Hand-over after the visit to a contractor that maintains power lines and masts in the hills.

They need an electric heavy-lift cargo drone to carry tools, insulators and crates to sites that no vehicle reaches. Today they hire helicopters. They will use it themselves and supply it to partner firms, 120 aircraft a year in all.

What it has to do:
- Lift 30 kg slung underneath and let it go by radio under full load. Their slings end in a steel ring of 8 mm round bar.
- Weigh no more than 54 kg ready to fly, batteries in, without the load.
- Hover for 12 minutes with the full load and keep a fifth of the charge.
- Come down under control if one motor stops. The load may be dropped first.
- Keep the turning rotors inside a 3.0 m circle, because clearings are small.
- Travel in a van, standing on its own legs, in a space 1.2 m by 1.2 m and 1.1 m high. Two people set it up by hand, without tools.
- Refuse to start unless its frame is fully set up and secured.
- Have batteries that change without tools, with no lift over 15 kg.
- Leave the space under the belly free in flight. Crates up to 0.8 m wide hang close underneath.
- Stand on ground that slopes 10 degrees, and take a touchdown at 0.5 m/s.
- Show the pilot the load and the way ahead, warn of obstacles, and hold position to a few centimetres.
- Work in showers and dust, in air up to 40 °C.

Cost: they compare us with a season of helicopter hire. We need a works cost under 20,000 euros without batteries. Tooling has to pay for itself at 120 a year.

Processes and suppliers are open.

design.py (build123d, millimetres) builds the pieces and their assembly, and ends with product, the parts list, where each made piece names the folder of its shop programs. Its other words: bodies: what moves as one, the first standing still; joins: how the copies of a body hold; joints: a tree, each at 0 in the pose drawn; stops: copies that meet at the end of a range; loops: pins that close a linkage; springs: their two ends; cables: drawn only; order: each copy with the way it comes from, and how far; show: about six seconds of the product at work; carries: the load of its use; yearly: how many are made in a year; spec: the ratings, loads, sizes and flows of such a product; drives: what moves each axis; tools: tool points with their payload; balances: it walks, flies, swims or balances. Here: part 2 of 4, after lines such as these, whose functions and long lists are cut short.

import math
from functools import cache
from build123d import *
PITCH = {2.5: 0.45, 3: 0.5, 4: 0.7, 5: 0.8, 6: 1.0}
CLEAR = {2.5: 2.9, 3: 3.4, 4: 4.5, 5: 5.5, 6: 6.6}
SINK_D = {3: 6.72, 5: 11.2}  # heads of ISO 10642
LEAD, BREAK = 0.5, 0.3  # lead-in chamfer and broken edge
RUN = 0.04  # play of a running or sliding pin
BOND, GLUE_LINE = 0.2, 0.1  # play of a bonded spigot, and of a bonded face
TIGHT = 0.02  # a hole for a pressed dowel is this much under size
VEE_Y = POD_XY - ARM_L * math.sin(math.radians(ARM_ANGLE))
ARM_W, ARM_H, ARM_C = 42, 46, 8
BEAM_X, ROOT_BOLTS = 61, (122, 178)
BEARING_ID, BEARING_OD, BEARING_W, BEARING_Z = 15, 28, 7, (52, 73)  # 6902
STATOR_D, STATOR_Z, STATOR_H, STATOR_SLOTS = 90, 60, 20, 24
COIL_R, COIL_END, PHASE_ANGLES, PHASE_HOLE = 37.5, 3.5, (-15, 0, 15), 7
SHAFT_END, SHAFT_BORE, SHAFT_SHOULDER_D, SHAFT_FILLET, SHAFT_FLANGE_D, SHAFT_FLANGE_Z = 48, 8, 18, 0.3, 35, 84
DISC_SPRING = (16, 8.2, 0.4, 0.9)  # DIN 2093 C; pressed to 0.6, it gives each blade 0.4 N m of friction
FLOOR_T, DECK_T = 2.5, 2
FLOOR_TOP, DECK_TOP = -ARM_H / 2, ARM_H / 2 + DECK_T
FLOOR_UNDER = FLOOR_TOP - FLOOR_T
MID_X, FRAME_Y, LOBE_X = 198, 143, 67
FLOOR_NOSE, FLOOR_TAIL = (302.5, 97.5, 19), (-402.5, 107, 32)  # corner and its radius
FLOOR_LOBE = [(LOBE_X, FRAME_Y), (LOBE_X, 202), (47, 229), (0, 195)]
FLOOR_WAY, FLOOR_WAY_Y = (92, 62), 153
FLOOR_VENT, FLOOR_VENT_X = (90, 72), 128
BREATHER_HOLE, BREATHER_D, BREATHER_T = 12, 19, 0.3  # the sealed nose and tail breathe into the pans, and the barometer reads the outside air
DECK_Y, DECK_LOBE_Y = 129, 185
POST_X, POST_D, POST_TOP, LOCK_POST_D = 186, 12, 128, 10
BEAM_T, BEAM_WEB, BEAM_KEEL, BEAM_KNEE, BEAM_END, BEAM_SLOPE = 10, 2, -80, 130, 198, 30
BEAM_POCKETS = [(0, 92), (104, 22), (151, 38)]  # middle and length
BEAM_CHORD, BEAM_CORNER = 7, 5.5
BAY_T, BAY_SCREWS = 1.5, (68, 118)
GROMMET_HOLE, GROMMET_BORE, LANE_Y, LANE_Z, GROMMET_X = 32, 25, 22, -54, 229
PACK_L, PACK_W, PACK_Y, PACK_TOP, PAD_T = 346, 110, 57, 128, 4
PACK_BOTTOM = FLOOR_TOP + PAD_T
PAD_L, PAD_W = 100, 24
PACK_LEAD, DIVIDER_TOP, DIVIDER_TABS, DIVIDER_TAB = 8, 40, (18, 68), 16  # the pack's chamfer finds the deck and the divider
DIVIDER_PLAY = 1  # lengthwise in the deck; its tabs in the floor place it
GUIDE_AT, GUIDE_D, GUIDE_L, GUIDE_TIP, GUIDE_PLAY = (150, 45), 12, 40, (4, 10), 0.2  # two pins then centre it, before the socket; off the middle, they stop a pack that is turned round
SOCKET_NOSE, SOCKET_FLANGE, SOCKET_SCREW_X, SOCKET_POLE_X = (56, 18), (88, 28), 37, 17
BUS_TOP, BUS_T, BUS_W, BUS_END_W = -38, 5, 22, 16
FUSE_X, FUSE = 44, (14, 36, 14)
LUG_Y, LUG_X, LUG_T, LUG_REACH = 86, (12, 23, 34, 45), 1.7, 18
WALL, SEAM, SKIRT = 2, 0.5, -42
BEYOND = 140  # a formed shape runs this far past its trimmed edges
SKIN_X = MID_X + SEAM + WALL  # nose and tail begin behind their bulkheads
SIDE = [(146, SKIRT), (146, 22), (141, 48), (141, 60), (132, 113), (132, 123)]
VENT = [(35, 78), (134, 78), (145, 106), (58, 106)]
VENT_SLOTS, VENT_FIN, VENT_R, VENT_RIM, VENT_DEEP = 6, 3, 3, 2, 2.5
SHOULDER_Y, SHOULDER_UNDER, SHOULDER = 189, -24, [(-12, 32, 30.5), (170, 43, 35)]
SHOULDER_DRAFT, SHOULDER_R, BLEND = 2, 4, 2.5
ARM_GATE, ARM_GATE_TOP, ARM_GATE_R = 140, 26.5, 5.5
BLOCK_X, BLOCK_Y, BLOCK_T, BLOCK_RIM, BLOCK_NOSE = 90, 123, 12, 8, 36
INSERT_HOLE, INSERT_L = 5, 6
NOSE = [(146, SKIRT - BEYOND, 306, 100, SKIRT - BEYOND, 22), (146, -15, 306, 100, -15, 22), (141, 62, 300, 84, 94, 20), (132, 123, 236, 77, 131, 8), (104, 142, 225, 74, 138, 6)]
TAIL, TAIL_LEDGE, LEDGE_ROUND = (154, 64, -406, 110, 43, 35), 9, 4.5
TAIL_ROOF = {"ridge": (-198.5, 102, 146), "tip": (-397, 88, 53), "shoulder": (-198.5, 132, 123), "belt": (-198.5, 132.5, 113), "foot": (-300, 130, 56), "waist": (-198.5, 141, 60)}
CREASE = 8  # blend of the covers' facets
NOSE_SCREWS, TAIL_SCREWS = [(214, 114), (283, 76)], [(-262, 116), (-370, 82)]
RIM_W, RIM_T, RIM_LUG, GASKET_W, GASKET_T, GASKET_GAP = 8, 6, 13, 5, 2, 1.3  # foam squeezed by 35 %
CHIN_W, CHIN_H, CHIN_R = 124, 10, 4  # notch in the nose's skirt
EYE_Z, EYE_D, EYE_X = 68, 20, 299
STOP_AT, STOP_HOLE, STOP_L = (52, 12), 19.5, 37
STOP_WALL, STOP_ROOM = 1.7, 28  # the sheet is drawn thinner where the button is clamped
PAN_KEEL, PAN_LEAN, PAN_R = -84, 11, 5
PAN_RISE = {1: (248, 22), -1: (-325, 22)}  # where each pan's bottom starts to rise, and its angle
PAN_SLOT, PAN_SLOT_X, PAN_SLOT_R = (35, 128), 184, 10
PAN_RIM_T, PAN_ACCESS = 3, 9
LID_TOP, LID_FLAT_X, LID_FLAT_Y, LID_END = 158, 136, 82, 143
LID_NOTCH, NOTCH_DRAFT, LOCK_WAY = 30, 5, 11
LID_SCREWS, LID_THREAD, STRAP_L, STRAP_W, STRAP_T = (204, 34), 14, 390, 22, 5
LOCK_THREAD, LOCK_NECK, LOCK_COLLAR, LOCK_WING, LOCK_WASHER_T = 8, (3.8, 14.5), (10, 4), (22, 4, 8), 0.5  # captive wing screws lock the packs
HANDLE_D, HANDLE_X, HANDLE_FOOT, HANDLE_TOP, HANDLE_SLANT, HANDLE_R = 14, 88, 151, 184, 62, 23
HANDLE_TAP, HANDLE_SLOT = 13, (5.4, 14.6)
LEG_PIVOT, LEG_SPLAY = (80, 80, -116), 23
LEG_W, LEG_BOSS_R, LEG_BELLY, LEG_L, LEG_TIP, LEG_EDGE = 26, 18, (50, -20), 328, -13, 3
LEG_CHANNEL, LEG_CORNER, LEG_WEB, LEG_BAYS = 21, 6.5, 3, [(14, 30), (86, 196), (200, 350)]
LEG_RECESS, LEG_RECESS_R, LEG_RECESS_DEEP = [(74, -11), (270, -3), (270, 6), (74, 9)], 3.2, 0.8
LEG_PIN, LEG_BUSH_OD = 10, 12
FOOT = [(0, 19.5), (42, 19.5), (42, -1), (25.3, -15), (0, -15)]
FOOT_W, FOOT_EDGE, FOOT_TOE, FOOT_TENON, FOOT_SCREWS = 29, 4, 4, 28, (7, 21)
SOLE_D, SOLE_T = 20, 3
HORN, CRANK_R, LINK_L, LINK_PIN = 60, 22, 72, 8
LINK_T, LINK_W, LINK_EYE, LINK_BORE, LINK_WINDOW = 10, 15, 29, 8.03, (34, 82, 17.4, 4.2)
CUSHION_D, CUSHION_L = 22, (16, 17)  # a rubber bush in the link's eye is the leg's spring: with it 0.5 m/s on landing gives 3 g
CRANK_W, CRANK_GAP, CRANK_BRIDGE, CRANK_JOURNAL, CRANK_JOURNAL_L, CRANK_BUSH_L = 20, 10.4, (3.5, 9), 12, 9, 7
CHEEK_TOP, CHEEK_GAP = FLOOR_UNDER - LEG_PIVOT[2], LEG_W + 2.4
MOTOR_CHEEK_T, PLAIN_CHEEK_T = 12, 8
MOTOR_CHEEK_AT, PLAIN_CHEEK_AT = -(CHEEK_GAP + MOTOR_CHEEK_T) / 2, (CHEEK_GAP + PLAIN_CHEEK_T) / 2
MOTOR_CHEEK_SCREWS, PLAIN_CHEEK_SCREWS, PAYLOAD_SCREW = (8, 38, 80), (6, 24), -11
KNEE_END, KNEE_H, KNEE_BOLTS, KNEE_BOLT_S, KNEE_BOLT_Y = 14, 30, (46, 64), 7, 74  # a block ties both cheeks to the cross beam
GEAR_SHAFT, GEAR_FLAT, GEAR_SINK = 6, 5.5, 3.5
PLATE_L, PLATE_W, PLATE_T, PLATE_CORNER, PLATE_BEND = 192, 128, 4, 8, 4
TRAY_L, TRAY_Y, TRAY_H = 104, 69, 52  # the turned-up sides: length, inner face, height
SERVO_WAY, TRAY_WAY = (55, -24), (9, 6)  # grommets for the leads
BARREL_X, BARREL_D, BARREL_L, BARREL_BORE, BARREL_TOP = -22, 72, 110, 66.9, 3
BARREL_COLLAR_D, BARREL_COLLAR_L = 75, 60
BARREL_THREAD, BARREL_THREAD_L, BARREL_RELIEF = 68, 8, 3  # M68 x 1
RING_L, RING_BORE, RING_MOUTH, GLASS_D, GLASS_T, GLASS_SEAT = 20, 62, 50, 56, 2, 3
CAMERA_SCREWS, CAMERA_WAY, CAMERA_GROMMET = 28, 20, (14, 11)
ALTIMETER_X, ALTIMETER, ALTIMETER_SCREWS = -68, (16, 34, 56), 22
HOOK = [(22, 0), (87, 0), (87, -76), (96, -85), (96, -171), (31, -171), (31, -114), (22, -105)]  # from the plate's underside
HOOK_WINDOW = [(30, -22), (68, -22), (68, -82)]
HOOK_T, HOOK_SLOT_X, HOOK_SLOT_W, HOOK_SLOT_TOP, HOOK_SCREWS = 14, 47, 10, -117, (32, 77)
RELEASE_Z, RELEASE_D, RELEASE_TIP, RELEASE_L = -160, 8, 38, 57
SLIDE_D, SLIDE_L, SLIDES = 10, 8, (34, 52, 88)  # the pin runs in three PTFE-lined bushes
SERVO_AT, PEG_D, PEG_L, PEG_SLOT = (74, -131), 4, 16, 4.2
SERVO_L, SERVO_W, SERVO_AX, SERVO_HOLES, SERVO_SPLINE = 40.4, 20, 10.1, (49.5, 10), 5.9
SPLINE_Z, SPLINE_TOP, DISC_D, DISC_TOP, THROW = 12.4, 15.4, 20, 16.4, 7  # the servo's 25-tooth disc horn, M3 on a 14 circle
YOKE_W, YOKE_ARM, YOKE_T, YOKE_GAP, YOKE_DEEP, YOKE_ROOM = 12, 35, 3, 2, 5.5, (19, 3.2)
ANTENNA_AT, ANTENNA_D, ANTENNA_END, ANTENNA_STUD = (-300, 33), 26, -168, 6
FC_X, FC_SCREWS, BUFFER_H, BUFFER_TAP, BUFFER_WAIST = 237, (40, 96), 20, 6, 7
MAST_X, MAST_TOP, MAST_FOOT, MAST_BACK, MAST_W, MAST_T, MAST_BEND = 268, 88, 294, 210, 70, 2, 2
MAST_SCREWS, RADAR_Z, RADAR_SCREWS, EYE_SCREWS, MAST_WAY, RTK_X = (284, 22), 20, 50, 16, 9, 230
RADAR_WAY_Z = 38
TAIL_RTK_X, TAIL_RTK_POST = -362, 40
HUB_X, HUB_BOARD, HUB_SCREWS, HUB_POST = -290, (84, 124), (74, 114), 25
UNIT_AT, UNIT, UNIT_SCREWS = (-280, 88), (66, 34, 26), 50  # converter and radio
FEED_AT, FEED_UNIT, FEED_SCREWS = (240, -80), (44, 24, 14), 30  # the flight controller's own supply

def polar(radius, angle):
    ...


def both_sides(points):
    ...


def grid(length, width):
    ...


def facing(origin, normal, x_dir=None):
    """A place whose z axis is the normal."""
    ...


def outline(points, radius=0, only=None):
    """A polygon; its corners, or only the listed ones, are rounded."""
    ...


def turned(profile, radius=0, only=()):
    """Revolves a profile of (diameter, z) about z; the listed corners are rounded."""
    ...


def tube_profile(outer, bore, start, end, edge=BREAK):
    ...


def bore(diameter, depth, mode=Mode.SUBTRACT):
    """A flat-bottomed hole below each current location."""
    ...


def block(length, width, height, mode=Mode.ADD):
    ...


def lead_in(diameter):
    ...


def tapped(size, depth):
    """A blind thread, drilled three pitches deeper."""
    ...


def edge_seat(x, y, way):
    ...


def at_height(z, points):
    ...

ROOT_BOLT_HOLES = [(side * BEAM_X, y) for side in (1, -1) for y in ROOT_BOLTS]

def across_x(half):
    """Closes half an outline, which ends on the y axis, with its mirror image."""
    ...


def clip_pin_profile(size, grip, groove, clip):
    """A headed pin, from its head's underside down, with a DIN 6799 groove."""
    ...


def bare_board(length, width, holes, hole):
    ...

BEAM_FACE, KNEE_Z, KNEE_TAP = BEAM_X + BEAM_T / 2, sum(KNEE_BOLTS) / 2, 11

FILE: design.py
KNEE_FACE = Rot(0, 0, -LEG_SPLAY) * facing((BEAM_FACE - LEG_PIVOT[0], KNEE_BOLT_Y - LEG_PIVOT[1], 0), (-1, 0, 0), (0, 1, 0))
KNEE_BEAM_SEATS = [KNEE_FACE * Pos(0, up - KNEE_Z) for up in KNEE_BOLTS]
KNEE_CHEEK_SEATS = [facing((KNEE_BOLT_S, CHEEK_GAP / 2, up - KNEE_Z), (0, 1, 0)) for up in KNEE_BOLTS]


@cache
def make_knee_block():
    """Drawn in plan, x along the leg. It lies on the cross beam between the cheeks, and takes the leg's load past the floor plate."""
    with BuildPart() as knee:
        with Locations((KNEE_END, 0)):
            Box(2 * CHEEK_GAP, CHEEK_GAP, KNEE_H, align=(Align.MAX, Align.CENTER, Align.CENTER))
        split(bisect_by=Plane(KNEE_FACE), keep=Keep.BOTTOM)
        with Locations(*KNEE_BEAM_SEATS):
            tapped(5, KNEE_TAP)
        with Locations(*KNEE_CHEEK_SEATS):
            bore(5, CHEEK_GAP)
    return knee.part


@cache
def make_leg():
    """A tapered channel, open below; x runs from the pivot to the foot and z along the pivot."""
    with BuildPart() as leg:
        with BuildSketch():
            with BuildLine():
                Polyline((0, -LEG_BOSS_R), LEG_BELLY, (LEG_L, LEG_TIP), (LEG_L, LEG_BOSS_R), (0, LEG_BOSS_R))
                CenterArc((0, 0), LEG_BOSS_R, 90, 180)
            make_face()
        extrude(amount=LEG_W / 2, both=True)
        for side in (1, -1):
            edge = side * LEG_W / 2
            extrude(Plane.YZ.offset(-LEG_BOSS_R) * outline([(LEG_BOSS_R - LEG_EDGE, edge), (LEG_BOSS_R, edge), (LEG_BOSS_R, edge - side * LEG_EDGE)]), LEG_L + LEG_BOSS_R, mode=Mode.SUBTRACT)
        with BuildSketch(Plane.XZ.offset(LEG_WEB - LEG_BOSS_R)):
            for start, end in LEG_BAYS:
                with Locations(((start + end) / 2, 0)):
                    RectangleRounded(end - start, LEG_CHANNEL, LEG_CORNER)
        extrude(amount=3 * LEG_BOSS_R, mode=Mode.SUBTRACT)
        with BuildSketch(Plane.XZ):
            with Locations((sum(LINK_WINDOW[:2]) / 2, 0)):
                RectangleRounded(LINK_WINDOW[1] - LINK_WINDOW[0], *LINK_WINDOW[2:])
        extrude(amount=2 * LEG_BOSS_R, both=True, mode=Mode.SUBTRACT)
        for side in (1, -1):
            with Locations(facing((0, 0, side * LEG_W / 2), (0, 0, side))):
                bore(LEG_BUSH_OD, LEG_W)
                lead_in(LEG_BUSH_OD)
            extrude(Pos(0, 0, side * LEG_W / 2) * outline(LEG_RECESS, LEG_RECESS_R), LEG_RECESS_DEEP, both=True, mode=Mode.SUBTRACT)
        with Locations((HORN, 0, LEG_W / 2)):
            bore(LINK_PIN, LEG_W)
        with Locations(*[edge_seat(LEG_L - s, LEG_BOSS_R, 1) for s in FOOT_SCREWS]):
            bore(CLEAR[4], LEG_WEB)
    return leg.part


TENON_TOP, FOOT_TAP = LEG_BOSS_R - LEG_WEB, 9


@cache
def make_foot():
    """Its sole lies level when the leg is down."""
    top, bottom = FOOT[0][1], FOOT[-1][1]
    with BuildPart() as foot:
        with BuildSketch(Plane.YZ):
            with Locations(((top + bottom) / 2, 0)):
                RectangleRounded(top - bottom, FOOT_W, FOOT_EDGE)
        extrude(amount=FOOT[2][0])
        extrude(outline(FOOT, FOOT_TOE, FOOT[1:2]), FOOT_W, both=True, mode=Mode.INTERSECT)
        with Locations((-FOOT_TENON / 2, (TENON_TOP + LEG_TIP) / 2, 0)):
            Box(FOOT_TENON, TENON_TOP - LEG_TIP, LEG_CHANNEL - BOND)
        with Locations(*[edge_seat(-s, TENON_TOP, 1) for s in FOOT_SCREWS]):
            tapped(4, FOOT_TAP)
    return foot.part


@cache
def make_link():
    with BuildPart() as link:
        with BuildSketch() as plan:
            with Locations((LINK_L / 2, 0)):
                SlotCenterToCenter(LINK_L, LINK_W)
            Circle(LINK_EYE / 2)
            fillet([v for v in plan.vertices() if 0 < v.X < LINK_EYE and abs(v.Y) > 1], LINK_W / 2)
            Circle((CUSHION_D - TIGHT) / 2, mode=Mode.SUBTRACT)
            with Locations((LINK_L, 0)):
                Circle(LINK_BORE / 2, mode=Mode.SUBTRACT)
        extrude(amount=LINK_T / 2, both=True)
    return link.part


def d_shape(play=0):
    with BuildSketch() as shape:
        Circle(GEAR_SHAFT / 2 + play)
        with Locations((GEAR_FLAT + play, 0)):
            Rectangle(GEAR_SHAFT, GEAR_SHAFT, mode=Mode.SUBTRACT)
    return shape.sketch


@cache
def make_crank():
    """A fork round the link, with a journal in each cheek; the D hole takes the gear motor's shaft from either end."""
    with BuildPart() as crank:
        with BuildSketch():
            with Locations((CRANK_R / 2, 0)):
                SlotCenterToCenter(CRANK_R, CRANK_W)
            with Locations((CRANK_R, 0)):
                Circle((LINK_PIN - TIGHT) / 2, mode=Mode.SUBTRACT)
        extrude(amount=LEG_W / 2, both=True)
        Cylinder((CRANK_JOURNAL - RUN) / 2, LEG_W + 2 * CRANK_JOURNAL_L)
        chamfer([e for k in (0, -1) for e in crank.faces().sort_by(Axis.Z)[k].edges()], LEAD)
        with BuildSketch():
            Rectangle(4 * CRANK_R, 2 * CRANK_W)
            with Locations(CRANK_BRIDGE[::-1]):
                Rectangle(2 * CRANK_W, CRANK_W, align=(Align.MAX, Align.MIN), mode=Mode.SUBTRACT)
        extrude(amount=CRANK_GAP / 2, both=True, mode=Mode.SUBTRACT)
        extrude(d_shape(RUN), LEG_W, both=True, mode=Mode.SUBTRACT)
    return crank.part


LEG_PIN_HEAD = MOTOR_CHEEK_AT - MOTOR_CHEEK_T / 2
LEG_PIN_GRIP = PLAIN_CHEEK_AT + PLAIN_CHEEK_T / 2 - LEG_PIN_HEAD + 0.3
LEG_PIN_PROFILE = clip_pin_profile(LEG_PIN, LEG_PIN_GRIP, 8, 1.05)
LINK_PIN_GRIP = LEG_W + 0.3
LINK_PIN_PROFILE = clip_pin_profile(LINK_PIN, LINK_PIN_GRIP, 6, 0.75)


@cache
def make_leg_pin():
    return turned(LEG_PIN_PROFILE)


@cache
def make_link_pin():
    return turned(LINK_PIN_PROFILE)


@cache
def make_cushion():
    """Two steel tubes with rubber bonded between them."""
    outer, inner = [length / 2 for length in CUSHION_L]
    half = [(LINK_BORE, inner), (12, inner), (12, outer - 1), (CUSHION_D - 2, outer - 1), (CUSHION_D - 2, outer), (CUSHION_D - 2 * LEAD, outer), (CUSHION_D, outer - LEAD)]
    return turned(half + [(d, -z) for d, z in half[::-1]])


# ---------------------------------------------------------------- centre frame

CORNERS = [(1, 1), (-1, 1), (-1, -1), (1, -1)]  # front left, rear left, rear right, front right


def under_cheek(s, t):
    """The four places in plan of a point of the retracts."""
    spot = Vector(LEG_PIVOT[:2]) + polar(s, LEG_SPLAY) + polar(t, LEG_SPLAY + 90)
    return [(sx * spot.X, sy * spot.Y) for sx, sy in CORNERS]


def around(x, points):
    return [(x + u, v) for u, v in points]


CHEEK_HOLES = [p for s, t in [(s, MOTOR_CHEEK_AT) for s in MOTOR_CHEEK_SCREWS] + [(s, PLAIN_CHEEK_AT) for s in PLAIN_CHEEK_SCREWS] for p in under_cheek(s, t)]
PAYLOAD_HOLES = under_cheek(PAYLOAD_SCREW, MOTOR_CHEEK_AT)
FRAME_BOLT_HOLES = both_sides(ROOT_BOLT_HOLES)
POST_HOLES = grid(2 * POST_X, 2 * PACK_Y)
GUIDE_HOLES, FUSE_HOLES = grid(2 * GUIDE_AT[0], 2 * GUIDE_AT[1]), [(FUSE_X, 0), (-FUSE_X, 0)]
DIVIDER_END, DIVIDER_SLOTS = POST_X + 4, [(way * x, 0) for way in (1, -1) for x in DIVIDER_TABS]
PANEL_HOLES = grid(2 * BLOCK_X, 2 * BLOCK_Y)
SOCKET_HOLES = grid(2 * SOCKET_SCREW_X, 2 * PACK_Y)
PAN_HOLES = {1: both_sides(NOSE_SCREWS) + PANEL_HOLES[:2], -1: both_sides(TAIL_SCREWS) + PANEL_HOLES[2:]}
FC_HOLES, HUB_HOLES = around(FC_X, grid(*FC_SCREWS)), around(HUB_X, grid(*HUB_SCREWS))
UNIT_HOLES = around(UNIT_AT[0], grid(UNIT_SCREWS, 2 * UNIT_AT[1])) + [(FEED_AT[0] + way * FEED_SCREWS / 2, FEED_AT[1]) for way in (1, -1)]
FLOOR_GROMMETS = [(-GROMMET_X, LANE_Y), (-GROMMET_X, -LANE_Y), (FC_X, LANE_Y)]
BREATHERS = [(FC_X, -LANE_Y), (HUB_X, 0)]


def mirrored(half):
    return half + [(x, -y) for x, y in half[::-1]]


@cache
def make_floor_plate():
    step = -MID_X - 2 * WALL
    half = [FLOOR_NOSE[:2], (MID_X, FRAME_Y), *across_x(FLOOR_LOBE), (step, FRAME_Y), (step - 6, TAIL[0] - 6), FLOOR_TAIL[:2]]
    with BuildPart() as floor:
        with BuildSketch(Plane.XY.offset(FLOOR_UNDER)) as plan:
            add(outline(mirrored(half)))
            fillet(plan.vertices().group_by(Axis.X)[-1], FLOOR_NOSE[2])
            fillet(plan.vertices().group_by(Axis.X)[0], FLOOR_TAIL[2])
            with Locations(*both_sides([(0, FLOOR_WAY_Y)])):
                RectangleRounded(*FLOOR_WAY, 10, mode=Mode.SUBTRACT)
            with Locations((FLOOR_VENT_X, 0), (-FLOOR_VENT_X, 0)):
                RectangleRounded(*FLOOR_VENT, 10, mode=Mode.SUBTRACT)
            with Locations(*both_sides([(0, PACK_Y)])):
                RectangleRounded(SOCKET_NOSE[0] + 1, SOCKET_NOSE[1] + 1, 2, mode=Mode.SUBTRACT)
            with Locations(*DIVIDER_SLOTS):
                Rectangle(DIVIDER_TAB + BOND, FLOOR_T + BOND, mode=Mode.SUBTRACT)
            m4 = CHEEK_HOLES + SOCKET_HOLES + PAN_HOLES[1] + PAN_HOLES[-1] + FC_HOLES + UNIT_HOLES + both_sides([MAST_SCREWS]) + [(TAIL_RTK_X, 0)] + FUSE_HOLES
            for diameter, spots in ((CLEAR[3], HUB_HOLES), (CLEAR[4], m4), (CLEAR[5], POST_HOLES + GUIDE_HOLES), (CLEAR[6], FRAME_BOLT_HOLES + both_sides([ANTENNA_AT])), (GROMMET_HOLE, FLOOR_GROMMETS), (BREATHER_HOLE, BREATHERS)):
                with Locations(*spots):
                    Circle(diameter / 2, mode=Mode.SUBTRACT)
        extrude(amount=FLOOR_T)
    return floor.part


@cache
def make_deck_plate():
    """Ties the roots and posts together, and guides the packs."""
    with BuildPart() as deck:
        with BuildSketch(Plane.XY.offset(ARM_H / 2)):
            RectangleRounded(2 * MID_X - 1, 2 * DECK_Y, 4)
            RectangleRounded(2 * LOBE_X + 1, 2 * DECK_LOBE_Y, 4)
            RectangleRounded(PACK_L + 2, 2 * PACK_Y + PACK_W + 2, 4, mode=Mode.SUBTRACT)
            Rectangle(2 * POST_X + DIVIDER_PLAY, FLOOR_T + BOND, mode=Mode.SUBTRACT)
            for diameter, spots in ((CLEAR[4], PANEL_HOLES), (CLEAR[5], POST_HOLES), (CLEAR[6], FRAME_BOLT_HOLES)):
                with Locations(*spots):
                    Circle(diameter / 2, mode=Mode.SUBTRACT)
        extrude(amount=DECK_T)
    return deck.part


@cache
def make_bay_divider():
    """Keeps a pack in its own bay. Drawn flat; its tabs stand in the floor, and its ends in the deck."""
    half = [(DIVIDER_END, FLOOR_TOP), (DIVIDER_END, ARM_H / 2), (POST_X, ARM_H / 2), (POST_X, DECK_TOP), (PACK_L / 2, DECK_TOP), (PACK_L / 2 - DIVIDER_TOP + DECK_TOP, DIVIDER_TOP)]
    with BuildPart() as divider:
        with BuildSketch():
            add(outline(half + [(-x, z) for x, z in half[::-1]]))
            with Locations(*[(x, FLOOR_TOP) for x, y in DIVIDER_SLOTS]):
                Rectangle(DIVIDER_TAB, 2 * FLOOR_T)
            with Locations(*[(x, FLOOR_TOP) for x, y in FUSE_HOLES]):
                Circle(DIVIDER_TAB / 3, mode=Mode.SUBTRACT)
        extrude(amount=FLOOR_T / 2, both=True)
    return divider.part


GUIDE_TAP = 10
GUIDE_PROFILE = [(0, 0), (GUIDE_D - 2 * BREAK, 0), (GUIDE_D, BREAK), (GUIDE_D, GUIDE_L - GUIDE_TIP[1]), (GUIDE_TIP[0], GUIDE_L), (0, GUIDE_L)]


@cache
def make_guide_pin():
    with BuildPart() as pin:
        add(turned(GUIDE_PROFILE))
        with Locations(Rot(180, 0, 0)):
            tapped(5, GUIDE_TAP)
    return pin.part


BEAM_TIP = BEAM_KEEL + (BEAM_END - BEAM_KNEE) * math.tan(math.radians(BEAM_SLOPE))
BEAM_TAP, BAY_TAP = 16, 7
BAY_HOLES = [side * y for side in (1, -1) for y in BAY_SCREWS]
BEAM_KNEE_HOLES = [(side * KNEE_BOLT_Y, LEG_PIVOT[2] + up) for side in (1, -1) for up in KNEE_BOLTS]


@cache
def make_cross_beam():
    """Carries the arms' bending from root to root under the packs. Drawn flat: x across the aircraft, y up."""
    half = [(BEAM_END, FLOOR_UNDER), (BEAM_END, BEAM_TIP), (BEAM_KNEE, BEAM_KEEL)]
    side = half + [(-x, y) for x, y in half[::-1]]
    with BuildPart() as beam:
        extrude(outline(side, 3, side[1:5]), BEAM_T / 2, both=True)
        with BuildSketch(Plane.XY.offset(BEAM_T / 2)) as pockets:
            for middle, length in BEAM_POCKETS:
                with Locations((middle, 0), (-middle, 0)):
                    Rectangle(length, -2 * BEAM_KEEL)
            add(offset(outline(side), -BEAM_CHORD, kind=Kind.INTERSECTION, mode=Mode.PRIVATE), mode=Mode.INTERSECT)
            fillet(pockets.vertices(), BEAM_CORNER)
        extrude(amount=BEAM_WEB - BEAM_T, mode=Mode.SUBTRACT)
        with at_height(0, [(LANE_Y, LANE_Z), (-LANE_Y, LANE_Z)]):
            bore(GROMMET_HOLE, BEAM_T)
        with at_height(BEAM_T / 2, BEAM_KNEE_HOLES):
            bore(CLEAR[5], BEAM_T)
        with Locations(*[edge_seat(way * y, FLOOR_UNDER, 1) for way in (1, -1) for y in ROOT_BOLTS]):
            tapped(6, BEAM_TAP)
        with Locations(*[edge_seat(y, BEAM_KEEL, -1) for y in BAY_HOLES]):
            tapped(3, BAY_TAP)
    return beam.part


def bent_strip(inside, thickness, radius, side):
    """The section of a bent sheet, from the corners of its inner face."""
    with BuildSketch() as section:
        with BuildLine():
            FilletPolyline(*inside, radius=radius)
            offset(amount=thickness, side=side)
        make_face()
    return section.sketch


BAY_BEND = 2
BAY_SECTION = [(BEAM_END, FLOOR_UNDER - SEAM), (BEAM_END, BEAM_TIP), (BEAM_KNEE, BEAM_KEEL), (SEAM / 2, BEAM_KEEL)]


@cache
def make_bay_cover():
    """Two of these shut busbars and fuses in between the beams; each slides out sideways, past the legs."""
    with BuildPart() as cover:
        extrude(Plane.YZ * bent_strip(BAY_SECTION, BAY_T, BAY_BEND, Side.LEFT), BEAM_FACE, both=True)
        with at_height(BEAM_KEEL, [(side * BEAM_X, y) for side in (1, -1) for y in BAY_SCREWS]):
            bore(CLEAR[3], BAY_T)
    return cover.part


LOCK_POST_L, LOCK_POST_TAP = POST_TOP - DECK_TOP, 14
LOCK_MOUTH = LOCK_NECK[1] - STRAP_T - LOCK_WASHER_T
LOCK_POST_PROFILE = tube_profile(LOCK_POST_D, 0, 0, LOCK_POST_L, LEAD)
TOMMY_D, TOMMY_SEAT = 4, facing((LOCK_POST_D / 2, 0, 25), (1, 0, 0))


@cache
def make_deck_post():
    return turned(tube_profile(POST_D, CLEAR[5], 0, ARM_H))


@cache
def make_lock_post():
    """A bar through its cross hole holds it while it is screwed down."""
    with BuildPart() as rod:
        add(turned(LOCK_POST_PROFILE))
        with Locations(Rot(180, 0, 0)):
            tapped(5, LOCK_POST_TAP)
        with Locations((0, 0, LOCK_POST_L)):
            tapped(5, LOCK_MOUTH + LOCK_THREAD + 2)
            bore(CLEAR[5], LOCK_MOUTH)
        with Locations(TOMMY_SEAT):
            bore(TOMMY_D, LOCK_POST_D)
    return rod.part


@cache
def make_pack_pad():
    with BuildPart() as pad:
        with BuildSketch():
            RectangleRounded(PAD_W, PAD_L, 4)
        extrude(amount=PAD_T)
    return pad.part


BUS_LUG_HOLES = both_sides([(x, LUG_Y) for x in LUG_X]) + [(SOCKET_POLE_X, 0)]


@cache
def make_busbar():
    inner, outer, tip, end = SOCKET_POLE_X - BUS_W / 2, SOCKET_POLE_X + BUS_W / 2, LUG_X[-1] + 6, LUG_Y + BUS_END_W / 2
    with BuildPart() as bar:
        with BuildSketch():
            add(outline(mirrored([(inner, end), (tip, end), (tip, end - BUS_END_W), (outer, end - BUS_END_W)]), 3))
            for diameter, spots in ((5, BUS_LUG_HOLES), (CLEAR[6], both_sides([(SOCKET_POLE_X, PACK_Y)]))):
                with Locations(*spots):
                    Circle(diameter / 2, mode=Mode.SUBTRACT)
        extrude(amount=BUS_T)
    return bar.part


MAST_FRONT, CLINCH_HOLE = MAST_X + MAST_T, 5.4
MAST_MIDDLE = [(MAST_FOOT, FLOOR_TOP + MAST_T / 2), (MAST_X + MAST_T / 2, FLOOR_TOP + MAST_T / 2), (MAST_X + MAST_T / 2, MAST_TOP - MAST_T / 2), (MAST_BACK, MAST_TOP - MAST_T / 2)]
MAST_FACE_HOLES = [(CLEAR[3], both_sides([(RADAR_Z, RADAR_SCREWS / 2), (EYE_Z, EYE_SCREWS / 2)])), (MAST_WAY, [(RADAR_WAY_Z, 0), (EYE_Z, 0)])]


@cache
def make_sensor_mast():
    """Carries radar, camera and the front RTK antenna."""
    with BuildPart() as mast:
        with BuildSketch(Plane.XZ):
            with BuildLine():
                FilletPolyline(*MAST_MIDDLE, radius=MAST_BEND + MAST_T / 2)
            trace(line_width=MAST_T)
        extrude(amount=MAST_W / 2, both=True)
        with at_height(FLOOR_TOP + MAST_T, both_sides([MAST_SCREWS])):
            bore(CLINCH_HOLE, MAST_T)
        with Locations((RTK_X, 0, MAST_TOP)):
            bore(CLEAR[4], MAST_T)
        for diameter, spots in MAST_FACE_HOLES:
            with Locations(*[facing((MAST_FRONT, y, z), (1, 0, 0)) for z, y in spots]):
                bore(diameter, MAST_T)
    return mast.part


@cache
def make_hub_board():
    return bare_board(*HUB_BOARD, grid(*HUB_SCREWS), 3.2)


# ---------------------------------------------------------------- covers

def lofted(sections):
    return Solid.make_loft([s.outer_wire() for s in sections], ruled=True)


def facet(a, b, c, inset=0):
    """The plane through three corners of a cover, facing away from the middle of the aircraft."""
    normal = (Vector(b) - Vector(a)).cross(Vector(c) - Vector(a)).normalized()
    normal *= math.copysign(1, normal.Z)
    return Plane(Vector(a) - normal * inset, z_dir=normal)


def other_side(point):
    x, y, z = point
    return x, -y, z


def section(seam, end, radius):
    """One plan section of nose or tail, which may slope."""
    face = Face(Wire.make_polygon([seam, end, other_side(end), other_side(seam)]))
    return face.fillet_2d(radius, [v for v in face.vertices() if abs(v.X - Vector(end).X) < 0.01])


def plan_at(row, z, inset=0, start=MID_X + SEAM):
    """The upright wall of nose or tail, that far inside its outer face."""
    half, _, x, end_half, _, radius = row
    way, taper = math.copysign(1, x), (half - end_half) / (abs(x) - MID_X - SEAM)
    seam, end = [(way * s, half - taper * (s - MID_X - SEAM) - inset * math.hypot(1, taper), z) for s in (start, abs(x) - inset)]
    return section(seam, end, radius - inset)


def skin(body, low, high):
    """What is left of a formed shape when it is trimmed to a box."""
    with BuildPart() as sheet:
        add(body(0))
        add(body(WALL), mode=Mode.SUBTRACT)
        with Locations((Vector(low) + Vector(high)) / 2):
            Box(*(Vector(high) - Vector(low)), mode=Mode.INTERSECT)
    return sheet.part


def blended(body, boss, radius):
    both = (body + boss).solid()
    return both.fillet(radius, new_edges(body, boss, combined=both))


def mitre(corner, normals, depth):
    """The point that lies equally deep under the faces that meet in a corner."""
    shift = Vector()
    for _ in range(40):
        shift -= sum((n.normalized() * (shift.dot(n.normalized()) + depth) for n in normals), Vector()) / len(normals)
    return corner + shift


@cache
def nose_body(inset):
    seams, ends = [Vector(MID_X + SEAM, *row[:2]) for row in NOSE], [Vector(row[2:5]) for row in NOSE]
    sections = []
    for k, (seam, end) in enumerate(zip(seams, ends)):
        rises = [[line[j + 1] - line[j] for j in (k - 1, k) if 0 <= j < len(NOSE) - 1] for line in (seams, ends)]
        roof = [(end - seam).cross(Vector(0, 1, 0))] if k == len(NOSE) - 1 else []
        at_seam, at_end = [[rise.cross(end - seam) for rise in pair] + roof for pair in rises]
        seam, end = mitre(seam, at_seam, inset), mitre(end, at_end + [Vector(0, 1, 0).cross(rise) for rise in rises[1]], inset)
        sections.append(section(seam + (end - seam) * ((MID_X + SEAM - seam.X) / (end - seam).X), end, NOSE[k][5] - inset))
    return lofted(sections)

@cache
def make_nose():
    with BuildPart() as nose:
        add(skin(nose_body, (SKIN_X + GLUE_LINE, -VEE_Y, SKIRT), (2 * MID_X, VEE_Y, LID_TOP)))
        with BuildSketch(Plane.YZ.offset(EYE_X - 2 * WALL)):
            with Locations((0, SKIRT)):
                RectangleRounded(CHIN_W, 2 * CHIN_H, CHIN_R)
            with Locations((0, EYE_Z)):
                Circle((EYE_D + BOND) / 2)
        extrude(amount=BEYOND, mode=Mode.SUBTRACT)
    return nose.part


@cache
def tail_body(inset):
    """A low box with a faceted roof that falls to the rear; the side panels' top band runs on down its flanks. The box's front corners are square"""
    ridge, tip, shoulder, belt, foot, waist = TAIL_ROOF.values()
    ledge = (-MID_X, 0, TAIL[1]), (-MID_X, 1, TAIL[1]), (TAIL[2], 0, TAIL[4])

    def roof(*flanks):
        with BuildPart() as hood:
            extrude(plan_at(TAIL, 0, TAIL_LEDGE + inset, MID_X - 20), 2 * LID_TOP, dir=(0, 0, 1))
            split(bisect_by=facet(ridge, other_side(ridge), tip, inset), keep=Keep.BOTTOM)
            for corners in flanks:
                split(bisect_by=facet(*corners, inset), keep=Keep.BOTTOM)
                split(bisect_by=facet(*map(other_side, corners), inset), keep=Keep.BOTTOM)
        return hood.part

    top = ridge, shoulder, tip
    hood = (roof(top, (shoulder, belt, foot)) + roof(top, (belt, waist, foot))).solid()
    hood = hood.fillet(CREASE - inset, [e for e in hood.edges() if e.length > 150 and e.center().Z > 80 and e.center().X < -MID_X - 1])
    with BuildPart() as box:
        extrude(plan_at(TAIL, SKIRT - BEYOND, inset, MID_X - 20), 2 * LID_TOP, dir=(0, 0, 1))
        split(bisect_by=facet(*ledge, inset), keep=Keep.BOTTOM)
        fillet(box.faces().sort_by(Axis.Z)[-1].edges().sort_by(Axis.X)[:-1], LEDGE_ROUND - inset)
    return blended(box.part, hood, BLEND + inset)


STOP_SEAT = facing((TAIL[2], *STOP_AT), (-1, 0, 0))


@cache
def make_tail():
    with BuildPart() as tail:
        add(skin(tail_body, (TAIL[2] - 1, -VEE_Y, SKIRT), (-SKIN_X - GLUE_LINE, VEE_Y, LID_TOP)))
        with Locations(STOP_SEAT):
            bore(STOP_HOLE, 2 * WALL)
        with Locations(STOP_SEAT * Pos(0, 0, -STOP_WALL)):
            bore(STOP_ROOM, WALL)
    return tail.part


def bulkhead(body, x):
    """Shuts nose or tail off from the packs. Drawn flat; floor plate and pan pass under it."""
    cut = Plane.YZ.offset(x)
    with BuildPart() as wall:
        with BuildSketch():
            add(cut.to_local_coords(body.split(cut).faces().sort_by(Axis.X)[0]))
            for width, top in ((2 * VEE_Y, SKIRT), (2 * SIDE[0][0], FLOOR_TOP + GASKET_GAP)):
                with Locations((0, top)):
                    Rectangle(width, 2 * BEYOND, align=(Align.CENTER, Align.MAX), mode=Mode.SUBTRACT)
        extrude(amount=WALL, dir=(0, 0, 1))
    return wall.part


@cache
def make_nose_bulkhead():
    return bulkhead(nose_body(0), SKIN_X)


@cache
def make_tail_bulkhead():
    return bulkhead(tail_body(0), -SKIN_X)


def rim(outer, inner, screws, hole, thickness):
    """A flat frame with a lug at each screw."""
    with BuildPart() as frame:
        with BuildSketch():
            with Locations(*[(x, y + math.copysign(RIM_LUG * 2, y)) for x, y in screws]):
                SlotCenterToCenter(4 * RIM_LUG, RIM_LUG, rotation=90)
            add(outer, mode=Mode.INTERSECT)
            add(outer - inner)
            with Locations(*screws):
                Circle(hole / 2, mode=Mode.SUBTRACT)
        extrude(amount=thickness, dir=(0, 0, 1))
    return frame.part


def cover_rim(row, screws):
    """Presses the gasket; its inserts stand out by the gasket's gap and stop on the floor plate."""
    return rim(plan_at(row, 0, WALL + BOND, SKIN_X), plan_at(row, 0, WALL + RIM_W, SKIN_X + RIM_W), both_sides(screws), INSERT_HOLE, RIM_T)


@cache
def make_nose_rim():
    return cover_rim(NOSE[0], NOSE_SCREWS)


@cache
def make_tail_rim():
    return cover_rim(TAIL, TAIL_SCREWS)


def gasket(row):
    with BuildPart() as band:
        for inset, mode in ((WALL, Mode.ADD), (WALL + GASKET_W, Mode.SUBTRACT)):
            extrude(plan_at(row, 0, WALL + inset, SKIN_X + inset), GASKET_T, dir=(0, 0, 1), mode=mode)
    return band.part


@cache
def make_nose_gasket():
    return gasket(NOSE[0])


@cache
def make_tail_gasket():
    return gasket(TAIL)


def shoulder_body(inset):
    sections = []
    for y, level, draft in ((SIDE[4][0], 1, SHOULDER_DRAFT), (SHOULDER_Y - inset, 2, 0)):
        ends = [(row[0] + way * (inset - draft), row[level] - inset) for row, way in zip(SHOULDER, (1, -1))]
        sections.append(Plane.XZ.offset(-y) * outline(ends + [(x, SHOULDER_UNDER + inset - draft) for x, z in ends[::-1]], 2 * SHOULDER_R - inset))
    body = lofted(sections)
    return body.fillet(SHOULDER_R - inset, body.faces().sort_by(Axis.Y)[-1].edges())


SIDE_LEAN = math.atan2(SIDE[3][0] - SIDE[4][0], SIDE[4][1] - SIDE[3][1])


def vent_dish(inset):
    """The recess in which the vent's slots lie."""
    face = Pos(0, *SIDE[3]) * Rot(90 + math.degrees(SIDE_LEAN), 0, 0)
    opening = outline([(x, (z - SIDE[3][1]) / math.cos(SIDE_LEAN)) for x, z in VENT])
    return lofted([face * Pos(0, 0, depth + inset) * offset(opening, VENT_RIM + VENT_DEEP - depth + 0.4 * inset, mode=Mode.PRIVATE).face() for depth in (-1, VENT_DEEP)])


def vent_slots():
    corners, gap = [Vector(p) for p in VENT], Vector(VENT_FIN / 2, 0)
    low, high = [[a + (b - a) * (k / VENT_SLOTS) for k in range(VENT_SLOTS + 1)] for a, b in (corners[:2], corners[:1:-1])]
    return [outline([low[k] + gap, low[k + 1] - gap, high[k + 1] - gap, high[k] + gap], VENT_R) for k in range(VENT_SLOTS)]


@cache
def panel_body(inset):
    creases = [(y - inset, z) for y, z in SIDE[1:-1]]
    low, high = SKIRT - BEYOND, SIDE[-1][1] + BEYOND
    profile = outline([(0, low), (creases[0][0], low), *creases, (creases[-1][0], high), (0, high)], 2 * CREASE, creases)
    side = extrude(Plane.YZ * profile, MID_X + BEYOND, both=True, mode=Mode.PRIVATE)
    return blended(side, shoulder_body(inset), BLEND + inset) - vent_dish(inset)


@cache
def make_left_panel():
    with BuildPart() as panel:
        add(skin(panel_body, (-MID_X, 0, SKIRT), (MID_X, 2 * VEE_Y, SIDE[-1][1])))
        with BuildSketch(Plane.XZ):
            with Locations((0, ARM_GATE_TOP)):
                RectangleRounded(ARM_GATE, 2 * ARM_H, ARM_GATE_R, align=(Align.CENTER, Align.MAX))
            add(vent_slots())
        extrude(amount=-2 * VEE_Y, mode=Mode.SUBTRACT)
    return panel.part


@cache
def make_right_panel():
    with BuildPart() as panel:
        add(mirror(make_left_panel(), Plane.XZ, mode=Mode.PRIVATE))
    return panel.part


BLOCK_REACH, SHOULDER_REACH = [y - WALL - GLUE_LINE - BLOCK_Y for y in (SIDE[0][0], SHOULDER_Y)]
BLOCK_ENDS, BLOCK_DRILL = [edge_seat(0, way * ARM_H / 2, way) for way in (1, -1)], INSERT_L + 3


def bonded_block(*outer):
    """Bonded to a side panel, and screwed between floor and deck. Drawn flat: x outboard from its inserts, y up."""
    with BuildPart() as piece:
        with BuildSketch():
            add(outline(mirrored([(-BLOCK_T / 2, ARM_H / 2), *outer]), 3))
            with Locations((BLOCK_RIM - BLOCK_T / 2, 0)):
                RectangleRounded(outer[-1][0] + BLOCK_T / 2 - 2 * BLOCK_RIM, ARM_H - 3 * BLOCK_RIM, 3, align=(Align.MIN, Align.CENTER), mode=Mode.SUBTRACT)
        extrude(amount=BLOCK_T / 2, both=True)
        with Locations(*BLOCK_ENDS):
            bore(INSERT_HOLE, BLOCK_DRILL)
    return piece.part


@cache
def make_panel_block():
    return bonded_block((BLOCK_REACH, ARM_H / 2))


@cache
def make_shoulder_block():
    return bonded_block((FRAME_Y - BLOCK_Y, ARM_H / 2), (SHOULDER_REACH, BLOCK_NOSE / 2))


PAN_TOP = FLOOR_UNDER - PAN_RIM_T


def pan_plan(way, lean, start=0):
    x, half, radius = FLOOR_NOSE if way > 0 else FLOOR_TAIL
    end = (x - way * lean, half - 0.7 * lean)
    return outline(mirrored([(way * start, FRAME_Y - lean), (way * MID_X, FRAME_Y - lean), end]), radius - lean / 2, both_sides([end]))


@cache
def pan_body(way, inset):
    knee, angle = PAN_RISE[way]
    rise = Plane((knee, 0, PAN_KEEL), z_dir=(-way * math.sin(math.radians(angle)), 0, math.cos(math.radians(angle))))
    body = lofted([Pos(0, 0, z) * pan_plan(way, lean + inset) for z, lean in ((FLOOR_UNDER, 0), (PAN_KEEL + inset, PAN_LEAN))]).split(rise.offset(inset))
    return body.fillet(PAN_R - inset, {e for f in body.faces() if f.normal_at().Z < -0.5 for e in f.edges() if abs(e.center().X) > 1})


def pan(way):
    """Slides on toward the beam; the retracts stand in its two slots, and a driver reaches its screws from below."""
    near, far = sorted((way * LOBE_X, way * 3 * MID_X))
    with BuildPart() as tub:
        add(skin(lambda inset: pan_body(way, inset), (near, -VEE_Y, PAN_KEEL - 1), (far, VEE_Y, PAN_TOP - GLUE_LINE)))
        with BuildSketch(Plane.XY.offset(PAN_KEEL)):
            with Locations(*both_sides([(way * PAN_SLOT_X / 2, sum(PAN_SLOT) / 2)])):
                RectangleRounded(PAN_SLOT_X, PAN_SLOT[1] - PAN_SLOT[0], PAN_SLOT_R)
            with Locations(*PAN_HOLES[way][:4]):
                Circle(PAN_ACCESS / 2)
            if way < 0:
                with Locations(*both_sides([ANTENNA_AT])):
                    Circle((ANTENNA_D + 1) / 2)
        extrude(amount=-PAN_KEEL, mode=Mode.SUBTRACT)
    return tub.part


@cache
def make_front_pan():
    return pan(1)


@cache
def make_rear_pan():
    return pan(-1)


def pan_rim(way):
    return rim(pan_plan(way, SEAM, LOBE_X), pan_plan(way, SEAM + RIM_W), PAN_HOLES[way], CLEAR[4], PAN_RIM_T)


@cache
def make_front_pan_rim():
    return pan_rim(1)


@cache
def make_rear_pan_rim():
    return pan_rim(-1)


LID_RIM, STRAP_TOP = SIDE[-1][1] + SEAM, PACK_TOP + STRAP_T
HANDLE_KNEE = HANDLE_X - (HANDLE_TOP - HANDLE_FOOT) / math.tan(math.radians(HANDLE_SLANT))
HANDLE_PATH = [(HANDLE_X, STRAP_TOP), (HANDLE_X, HANDLE_FOOT), (HANDLE_KNEE, HANDLE_TOP)]
HANDLE_HOLES, LOCK_HOLES = [[(way * x, PACK_Y) for way in (1, -1)] for x in (HANDLE_X, POST_X)]
LID_SCREW_HOLES = [(x, PACK_Y + y) for x, y in grid(*LID_SCREWS)]


def lid_notch(way, inset):
    with BuildPart() as notch:
        with BuildSketch(Plane.XY.offset(STRAP_TOP + WALL - inset)):
            with Locations((way * (POST_X + BEYOND / 2), PACK_Y)):
                SlotCenterToCenter(BEYOND, LID_NOTCH + 2 * inset)
        extrude(amount=ARM_H, taper=-NOTCH_DRAFT)
        fillet(notch.faces().sort_by(Axis.Z)[0].edges(), BLEND + inset)
    return notch.part


@cache
def lid_body(inset):
    eaves = SIDE[-1][0], LID_RIM + WALL + SEAM
    with BuildPart() as roof:
        with Locations((0, 0, PACK_BOTTOM)):
            block(2 * (MID_X + BEYOND / 2), 2 * VEE_Y, LID_TOP - inset - PACK_BOTTOM)
        split(bisect_by=facet((0, *eaves), (1, *eaves), (0, LID_FLAT_Y, LID_TOP), inset), keep=Keep.BOTTOM)
        for way in (1, -1):
            split(bisect_by=facet((way * LID_FLAT_X, 0, LID_TOP), (way * LID_FLAT_X, 1, LID_TOP), (way * MID_X, 0, LID_END), inset), keep=Keep.BOTTOM)
        fillet([e for e in roof.edges() if e.center().Z > LID_RIM and abs(e.center().Y) < SIDE[-1][0] and abs(e.center().X) < MID_X], CREASE - inset)
    return roof.part - [lid_notch(way, inset) for way in (1, -1)]


@cache
def make_pack_lid():
    """Half of the roof. It is screwed to its pack; in its two notches the lock screws pass through it and clamp the strap."""
    with BuildPart() as lid:
        add(skin(lid_body, (-MID_X, SEAM, LID_RIM), (MID_X, SIDE[-1][0], HANDLE_TOP)))
        with BuildSketch(Plane.XY.offset(LID_TOP)):
            with Locations(*LID_SCREW_HOLES):
                Circle(CLEAR[5] / 2)
            with Locations(*LOCK_HOLES):
                Circle(LOCK_WAY / 2)
            with Locations(*[(x - math.copysign(HANDLE_SLOT[0] / 2, x), y) for x, y in HANDLE_HOLES]):
                SlotCenterToCenter(*HANDLE_SLOT)
        extrude(amount=-ARM_H, mode=Mode.SUBTRACT)
    return lid.part


LID_POST_L = LID_TOP - WALL - STRAP_TOP


@cache
def make_lid_post():
    return turned(tube_profile(POST_D, CLEAR[5], 0, LID_POST_L))


@cache
def make_pack_strap():
    """Takes the pack's weight to the handle, and lies on the lock posts. The lock screws hang in its two threads by their necks."""
    with BuildPart() as strap:
        with BuildSketch():
            with Locations((0, PACK_Y)):
                RectangleRounded(STRAP_L, STRAP_W, 6)
                with GridLocations(LID_SCREWS[0], 0, 2, 1):
                    SlotCenterToCenter(LID_SCREWS[1], POST_D + 4, rotation=90)
            with Locations(*LID_SCREW_HOLES, *HANDLE_HOLES):
                Circle(CLEAR[5] / 2, mode=Mode.SUBTRACT)
            with Locations(*LOCK_HOLES):
                Circle(5 / 2, mode=Mode.SUBTRACT)
        extrude(amount=STRAP_T)
        with at_height(0, HANDLE_HOLES):
            Cone(SINK_D[5] / 2, 0, SINK_D[5] / 2, align=(Align.CENTER, Align.CENTER, Align.MIN), mode=Mode.SUBTRACT)
    return strap.part


@cache
def make_handle():
    with BuildPart() as handle:
        with BuildLine(Plane.XZ.offset(-PACK_Y)):
            FilletPolyline(*HANDLE_PATH, *[(-x, z) for x, z in HANDLE_PATH[::-1]], radius=HANDLE_R)
        with BuildSketch(Plane.XY.offset(STRAP_TOP)):
            with Locations(HANDLE_HOLES[0]):
                Circle(HANDLE_D / 2)
        sweep()
        with Locations(*[Pos(x, y, STRAP_TOP) * Rot(180, 0, 0) for x, y in HANDLE_HOLES]):
            tapped(5, HANDLE_TAP)
    return handle.part


# ---------------------------------------------------------------- under the belly

CAMERA_HOLES = around(BARREL_X, grid(CAMERA_SCREWS, CAMERA_SCREWS))
ALTIMETER_HOLES = both_sides([(ALTIMETER_X, ALTIMETER_SCREWS / 2)])
TRAY_GROMMETS = [SERVO_WAY, (ALTIMETER_X - ALTIMETER[0] - 3, 0)]
TRAY_SECTION = [(TRAY_Y, TRAY_H), (TRAY_Y, PLATE_T), (-TRAY_Y, PLATE_T), (-TRAY_Y, TRAY_H)]
PLATE_HOLES = [(CLEAR[4], CAMERA_HOLES + ALTIMETER_HOLES), (CLEAR[5], PAYLOAD_HOLES + [(x, 0) for x in HOOK_SCREWS]), (CAMERA_GROMMET[0], [(BARREL_X, 0)]), (TRAY_WAY[0], TRAY_GROMMETS)]


@cache
def make_payload_plate():
    """A tray whose sides close the belly between the retracts."""
    with BuildPart() as plate:
        with BuildSketch():
            RectangleRounded(PLATE_L, PLATE_W, PLATE_CORNER)
        extrude(amount=PLATE_T)
        extrude(Plane.YZ * bent_strip(TRAY_SECTION, PLATE_T, PLATE_BEND, Side.LEFT), TRAY_L / 2, both=True)
        for diameter, spots in PLATE_HOLES:
            with at_height(PLATE_T, spots):
                bore(diameter, PLATE_T)
    return plate.part


RELIEF_D, RELIEF_END = BARREL_THREAD + 0.4, BARREL_THREAD_L + BARREL_RELIEF - BARREL_L
BARREL_PROFILE = [
    (CAMERA_WAY, 0), (BARREL_COLLAR_D - 2, 0), (BARREL_COLLAR_D, -1), (BARREL_COLLAR_D, -BARREL_COLLAR_L), (BARREL_D, (BARREL_D - BARREL_COLLAR_D) / 2 - BARREL_COLLAR_L),
    (BARREL_D, 1 - BARREL_L), (BARREL_D - 2, -BARREL_L), (BARREL_THREAD, -BARREL_L), (BARREL_THREAD, BARREL_THREAD_L - BARREL_L),
    (RELIEF_D, BARREL_THREAD_L - BARREL_L), (RELIEF_D, RELIEF_END), (BARREL_BORE, RELIEF_END), (BARREL_BORE, -BARREL_TOP), (CAMERA_WAY, -BARREL_TOP)]
RING_NECK_D, RING_NECK_L = BARREL_THREAD - 1.6, 2
RING_PROFILE = [
    (RING_BORE, BARREL_THREAD_L), (BARREL_THREAD - 1.4, BARREL_THREAD_L), (BARREL_THREAD, BARREL_THREAD_L - 0.7), (BARREL_THREAD, RING_NECK_L), (RING_NECK_D, RING_NECK_L), (RING_NECK_D, 0),
    (BARREL_D - 2, 0), (BARREL_D, -1), (BARREL_D, 2 - RING_L), (BARREL_D - 4, -RING_L), (RING_MOUTH, -RING_L), (RING_MOUTH, GLASS_SEAT - RING_L), (GLASS_D + BOND, GLASS_SEAT - RING_L),
    (GLASS_D + BOND, GLASS_SEAT + GLASS_T - RING_L), (RING_BORE, GLASS_SEAT + GLASS_T - RING_L)]


@cache
def make_camera_barrel():
    with BuildPart() as barrel:
        add(turned(BARREL_PROFILE))
        with GridLocations(CAMERA_SCREWS, CAMERA_SCREWS, 2, 2):
            bore(CLEAR[4], BARREL_TOP)
    return barrel.part


@cache
def make_lens_ring():
    return turned(RING_PROFILE)


SERVO_MIDDLE = (SERVO_AT[0], SERVO_AT[1] + SERVO_L / 2 - SERVO_AX)
SERVO_SCREW_HOLES = [(SERVO_MIDDLE[0] + x, SERVO_MIDDLE[1] + y) for x, y in grid(SERVO_HOLES[1], SERVO_HOLES[0])]
YOKE_X, RELEASE_STROKE, HOOK_TAP = SERVO_AT[0] - THROW, 2 * THROW, 12


@cache
def make_hook_frame():
    """Drawn flat, y up from the payload plate. A sling ring goes up the slot and hangs on the release pin."""
    with BuildPart() as frame:
        with BuildSketch():
            add(outline(HOOK, 4, HOOK[2:]))
            add(outline(HOOK_WINDOW, 4.5), mode=Mode.SUBTRACT)
            with Locations((HOOK_SLOT_X, RELEASE_Z)):
                SlotCenterToCenter(2 * (HOOK_SLOT_TOP - RELEASE_Z), HOOK_SLOT_W, rotation=90, mode=Mode.SUBTRACT)
            with Locations(SERVO_MIDDLE):
                RectangleRounded(SERVO_W + 2, SERVO_L + 2, 3.2, mode=Mode.SUBTRACT)
            with Locations(*SERVO_SCREW_HOLES):
                Circle(1.5, mode=Mode.SUBTRACT)
        extrude(amount=HOOK_T / 2, both=True)
        with Locations(facing((HOOK[3][0], RELEASE_Z, 0), (1, 0, 0))):
            bore(SLIDE_D, HOOK[3][0])
        with BuildSketch(Plane.XY.offset(YOKE_DEEP + BREAK)):
            with Locations((SERVO_AT[0], RELEASE_Z)):
                RectangleRounded(RELEASE_STROKE + YOKE_W, *YOKE_ROOM)
        extrude(amount=-HOOK_T, mode=Mode.SUBTRACT)
        with Locations(*[edge_seat(x, 0, 1) for x in HOOK_SCREWS]):
            tapped(5, HOOK_TAP)
    return frame.part


RELEASE_PROFILE = tube_profile(RELEASE_D - RUN, 0, 0, RELEASE_L, LEAD)
PEG_SEAT = facing(((RELEASE_D - RUN) / 2, 0, YOKE_X - RELEASE_TIP), (1, 0, 0))
YOKE_FACE = -HOOK_T / 2 - YOKE_GAP - YOKE_T


@cache
def make_release_pin():
    with BuildPart() as pin:
        add(turned(RELEASE_PROFILE))
        with Locations(PEG_SEAT):
            bore(PEG_D - TIGHT, RELEASE_D)
    return pin.part


def spline_points(play=0):
    """The 25-tooth spline of a standard servo."""
    return [tuple(polar(SERVO_SPLINE / 2 + play - 0.3 * (k % 2), 180 / 25 * k))[:2] for k in range(50)]


@cache
def make_release_yoke():
    """A block pegged on the pin. The servo's crank runs in the slot of its arm: half a turn draws the pin, and it lies at dead centre when shut."""
    with BuildPart() as yoke:
        with BuildSketch(Plane.XY.offset(YOKE_FACE)):
            with Locations((0, -YOKE_W / 2)):
                Rectangle(YOKE_W, YOKE_W / 2 + YOKE_ARM, align=(Align.CENTER, Align.MIN))
            with Locations((0, SERVO_AT[1] - THROW / 2 - RELEASE_Z)):
                SlotCenterToCenter(THROW + 1, PEG_SLOT, rotation=90, mode=Mode.SUBTRACT)
        extrude(amount=YOKE_T)
        with Locations((0, 0, YOKE_FACE)):
            block(YOKE_W, YOKE_W, YOKE_DEEP - YOKE_FACE)
        with Locations((0, 0, YOKE_DEEP)):
            bore(PEG_D - TIGHT, YOKE_DEEP - YOKE_FACE)
        with Locations(facing((YOKE_W / 2, 0, 0), (1, 0, 0))):
            bore(RELEASE_D, YOKE_W)
    return yoke.part


# ---------------------------------------------------------------- standard parts

# Head diameter, head height and key
HEADS = {"ISO4762": {3: (5.5, 3, 2.5), 4: (7, 4, 3), 5: (8.5, 5, 4), 6: (10, 6, 5)},
         "ISO7380": {2.5: (4.7, 1.4, 1.5), 3: (5.7, 1.65, 2), 4: (7.6, 2.2, 2.5), 5: (9.5, 2.75, 3), 6: (10.5, 3.3, 4)},
         "ISO10642": {3: (SINK_D[3], 1.86, 2), 5: (SINK_D[5], 3.1, 3)}}
# Shoulder screws by shoulder: thread, head diameter, head height and key
SHOULDERS = {4: (3, 7, 3, 2), 8: (6, 13, 5.5, 4)}
SHOULDER_THREAD, SHORT_THREAD = 11, 6


def key_socket(key, top, depth):
    return extrude(Pos(0, 0, top) * outline([tuple(polar(key / math.sqrt(3), 60 * k)) for k in range(6)]), -depth, mode=Mode.SUBTRACT)


@cache
def make_screw(name):
    standard, size = name.split(" M")
    d, length = map(float, size.split("x"))
    head, high, key = HEADS[standard][d]
    tip = [(0, -length), (d - PITCH[d], -length), (d, PITCH[d] / 2 - length)]
    top = {"ISO4762": [(d, 0), (head, 0), (head, 0.9 * high), (head - 0.2 * high, high), (0, high)],
           "ISO7380": [(d, 0), (head, 0), (head, 0.15 * high), (0.8 * head, 0.65 * high), (0.5 * head, high), (0, high)],
           "ISO10642": [(d, -high), (head, 0), (0, 0)]}[standard]
    with BuildPart() as screw:
        add(turned(tip + top))
        key_socket(key, top[-1][1], 0.6 * high)
    return screw.part


@cache
def make_shoulder_screw(shoulder, length, thread=SHOULDER_THREAD):
    d, head, high, key = SHOULDERS[shoulder]
    ground = shoulder - 0.02
    with BuildPart() as screw:
        add(turned([(0, -thread), (d, -thread), (d, 0), (ground, 0), (ground, length), (head, length), (head, length + high - LEAD), (head - 2 * LEAD, length + high), (0, length + high)]))
        key_socket(key, length + high, 0.6 * high)
    return screw.part


@cache
def make_lock_screw():
    """z = 0 is under its collar."""
    (neck, free), (collar, high), (span, thick, tall) = LOCK_NECK, LOCK_COLLAR, LOCK_WING
    tip = -free - LOCK_THREAD
    with BuildPart() as screw:
        add(turned([(0, tip), (5 - PITCH[5], tip), (5, tip + PITCH[5] / 2), (5, -free), (neck, -free), (neck, 0), (collar, 0), (collar, high + 1), (0, high + 1)]))
        with BuildSketch(Plane.XZ):
            with Locations((0, high + tall / 2)):
                RectangleRounded(span, tall, 3)
        extrude(amount=thick / 2, both=True)
    return screw.part


@cache
def make_ring(outer, inner, low, high):
    """Washers, glass, inserts and other plain rounds."""
    return turned([(inner, low), (outer, low), (outer, high), (inner, high)])


@cache
def make_dowel(diameter, length):
    return turned(tube_profile(diameter, 0, 0, length, diameter / 10))


@cache
def make_hexagon(flats, thread, height, depth):
    """Nuts, and standoffs tapped at both ends."""
    with BuildPart() as nut:
        with BuildSketch():
            RegularPolygon(flats / 2, 6, major_radius=False)
        extrude(amount=height)
        with Locations((0, 0, height), Rot(180, 0, 0)):
            bore(thread, depth)
    return nut.part


@cache
def make_sole():
    return turned([(0, -SOLE_T), (SOLE_D - 3.2, -SOLE_T), (SOLE_D, 0), (0, 0)])


@cache
def make_clinch_nut():
    return turned([(4, -0.9), (CLINCH_HOLE, -0.9), (CLINCH_HOLE, 0), (7.9, 0), (7.9, 2), (4, 2)])


@cache
def make_clip(groove, outer, thickness, gap):
    with BuildPart() as clip:
        with BuildSketch():
            Circle(outer / 2)
            Circle(groove / 2, mode=Mode.SUBTRACT)
            with Locations((0, -outer / 2)):
                Rectangle(gap, outer, mode=Mode.SUBTRACT)
        extrude(amount=thickness)
    return clip.part


@cache
def make_bush(shaft, length, flange):
    """A flanged composite bush; its flange seats on z = 0."""
    inner = shaft + 0.02
    return turned([(inner, 1 - length), (shaft + 1.6, 1 - length), (shaft + 2, 1.6 - length), (shaft + 2, 0), (flange, 0), (flange, 1), (inner, 1)])


@cache
def make_slide_bush():
    return turned(tube_profile(SLIDE_D, RELEASE_D + 0.02, 0, SLIDE_L))


@cache
def make_outer_ring():
    shield = 0.3
    return turned([(19.6, shield), (24.5, shield), (24.5, 0), (BEARING_OD, 0), (BEARING_OD, BEARING_W), (24.5, BEARING_W), (24.5, BEARING_W - shield), (19.6, BEARING_W - shield)])


@cache
def make_inner_ring():
    edge = 2 * SHAFT_FILLET
    return turned([(BEARING_ID + edge, 0), (19.2, 0), (19.2, BEARING_W), (BEARING_ID + edge, BEARING_W), (BEARING_ID, BEARING_W - edge / 2), (BEARING_ID, edge / 2)])


@cache
def make_disc_spring():
    outer, inner, thick, free = DISC_SPRING
    return turned([(outer, 0), (outer, thick), (inner, free), (inner, free - thick)])


@cache
def make_grommet(panel, hole=GROMMET_HOLE, inner=GROMMET_BORE):
    lip = hole + 2 * (hole - inner) / 3
    return turned([(inner, -panel - 2), (lip, -panel - 2), (lip, -panel), (hole, -panel), (hole, 0), (lip, 0), (lip, 2), (inner, 2)])


@cache
def make_lug():
    """The wire leaves along x."""
    with BuildPart() as lug:
        with BuildSketch():
            with Locations((3, 0)):
                SlotCenterToCenter(6, 9.5)
            Circle(5.3 / 2, mode=Mode.SUBTRACT)
        extrude(amount=LUG_T)
        with Locations(facing((LUG_REACH, 0, 3.6), (1, 0, 0))):
            bore(7, 10, Mode.ADD)
    return lug.part


# ---------------------------------------------------------------- bought units

def between_teeth(length, tooth):
    """The parts of a ring that lie between the stator's teeth."""
    with BuildSketch() as slots:
        Circle(COIL_R + length / 2)
        Circle(COIL_R - length / 2, mode=Mode.SUBTRACT)
        with PolarLocations(COIL_R, STATOR_SLOTS):
            Rectangle(2 * length, tooth, mode=Mode.SUBTRACT)
    return slots.sketch
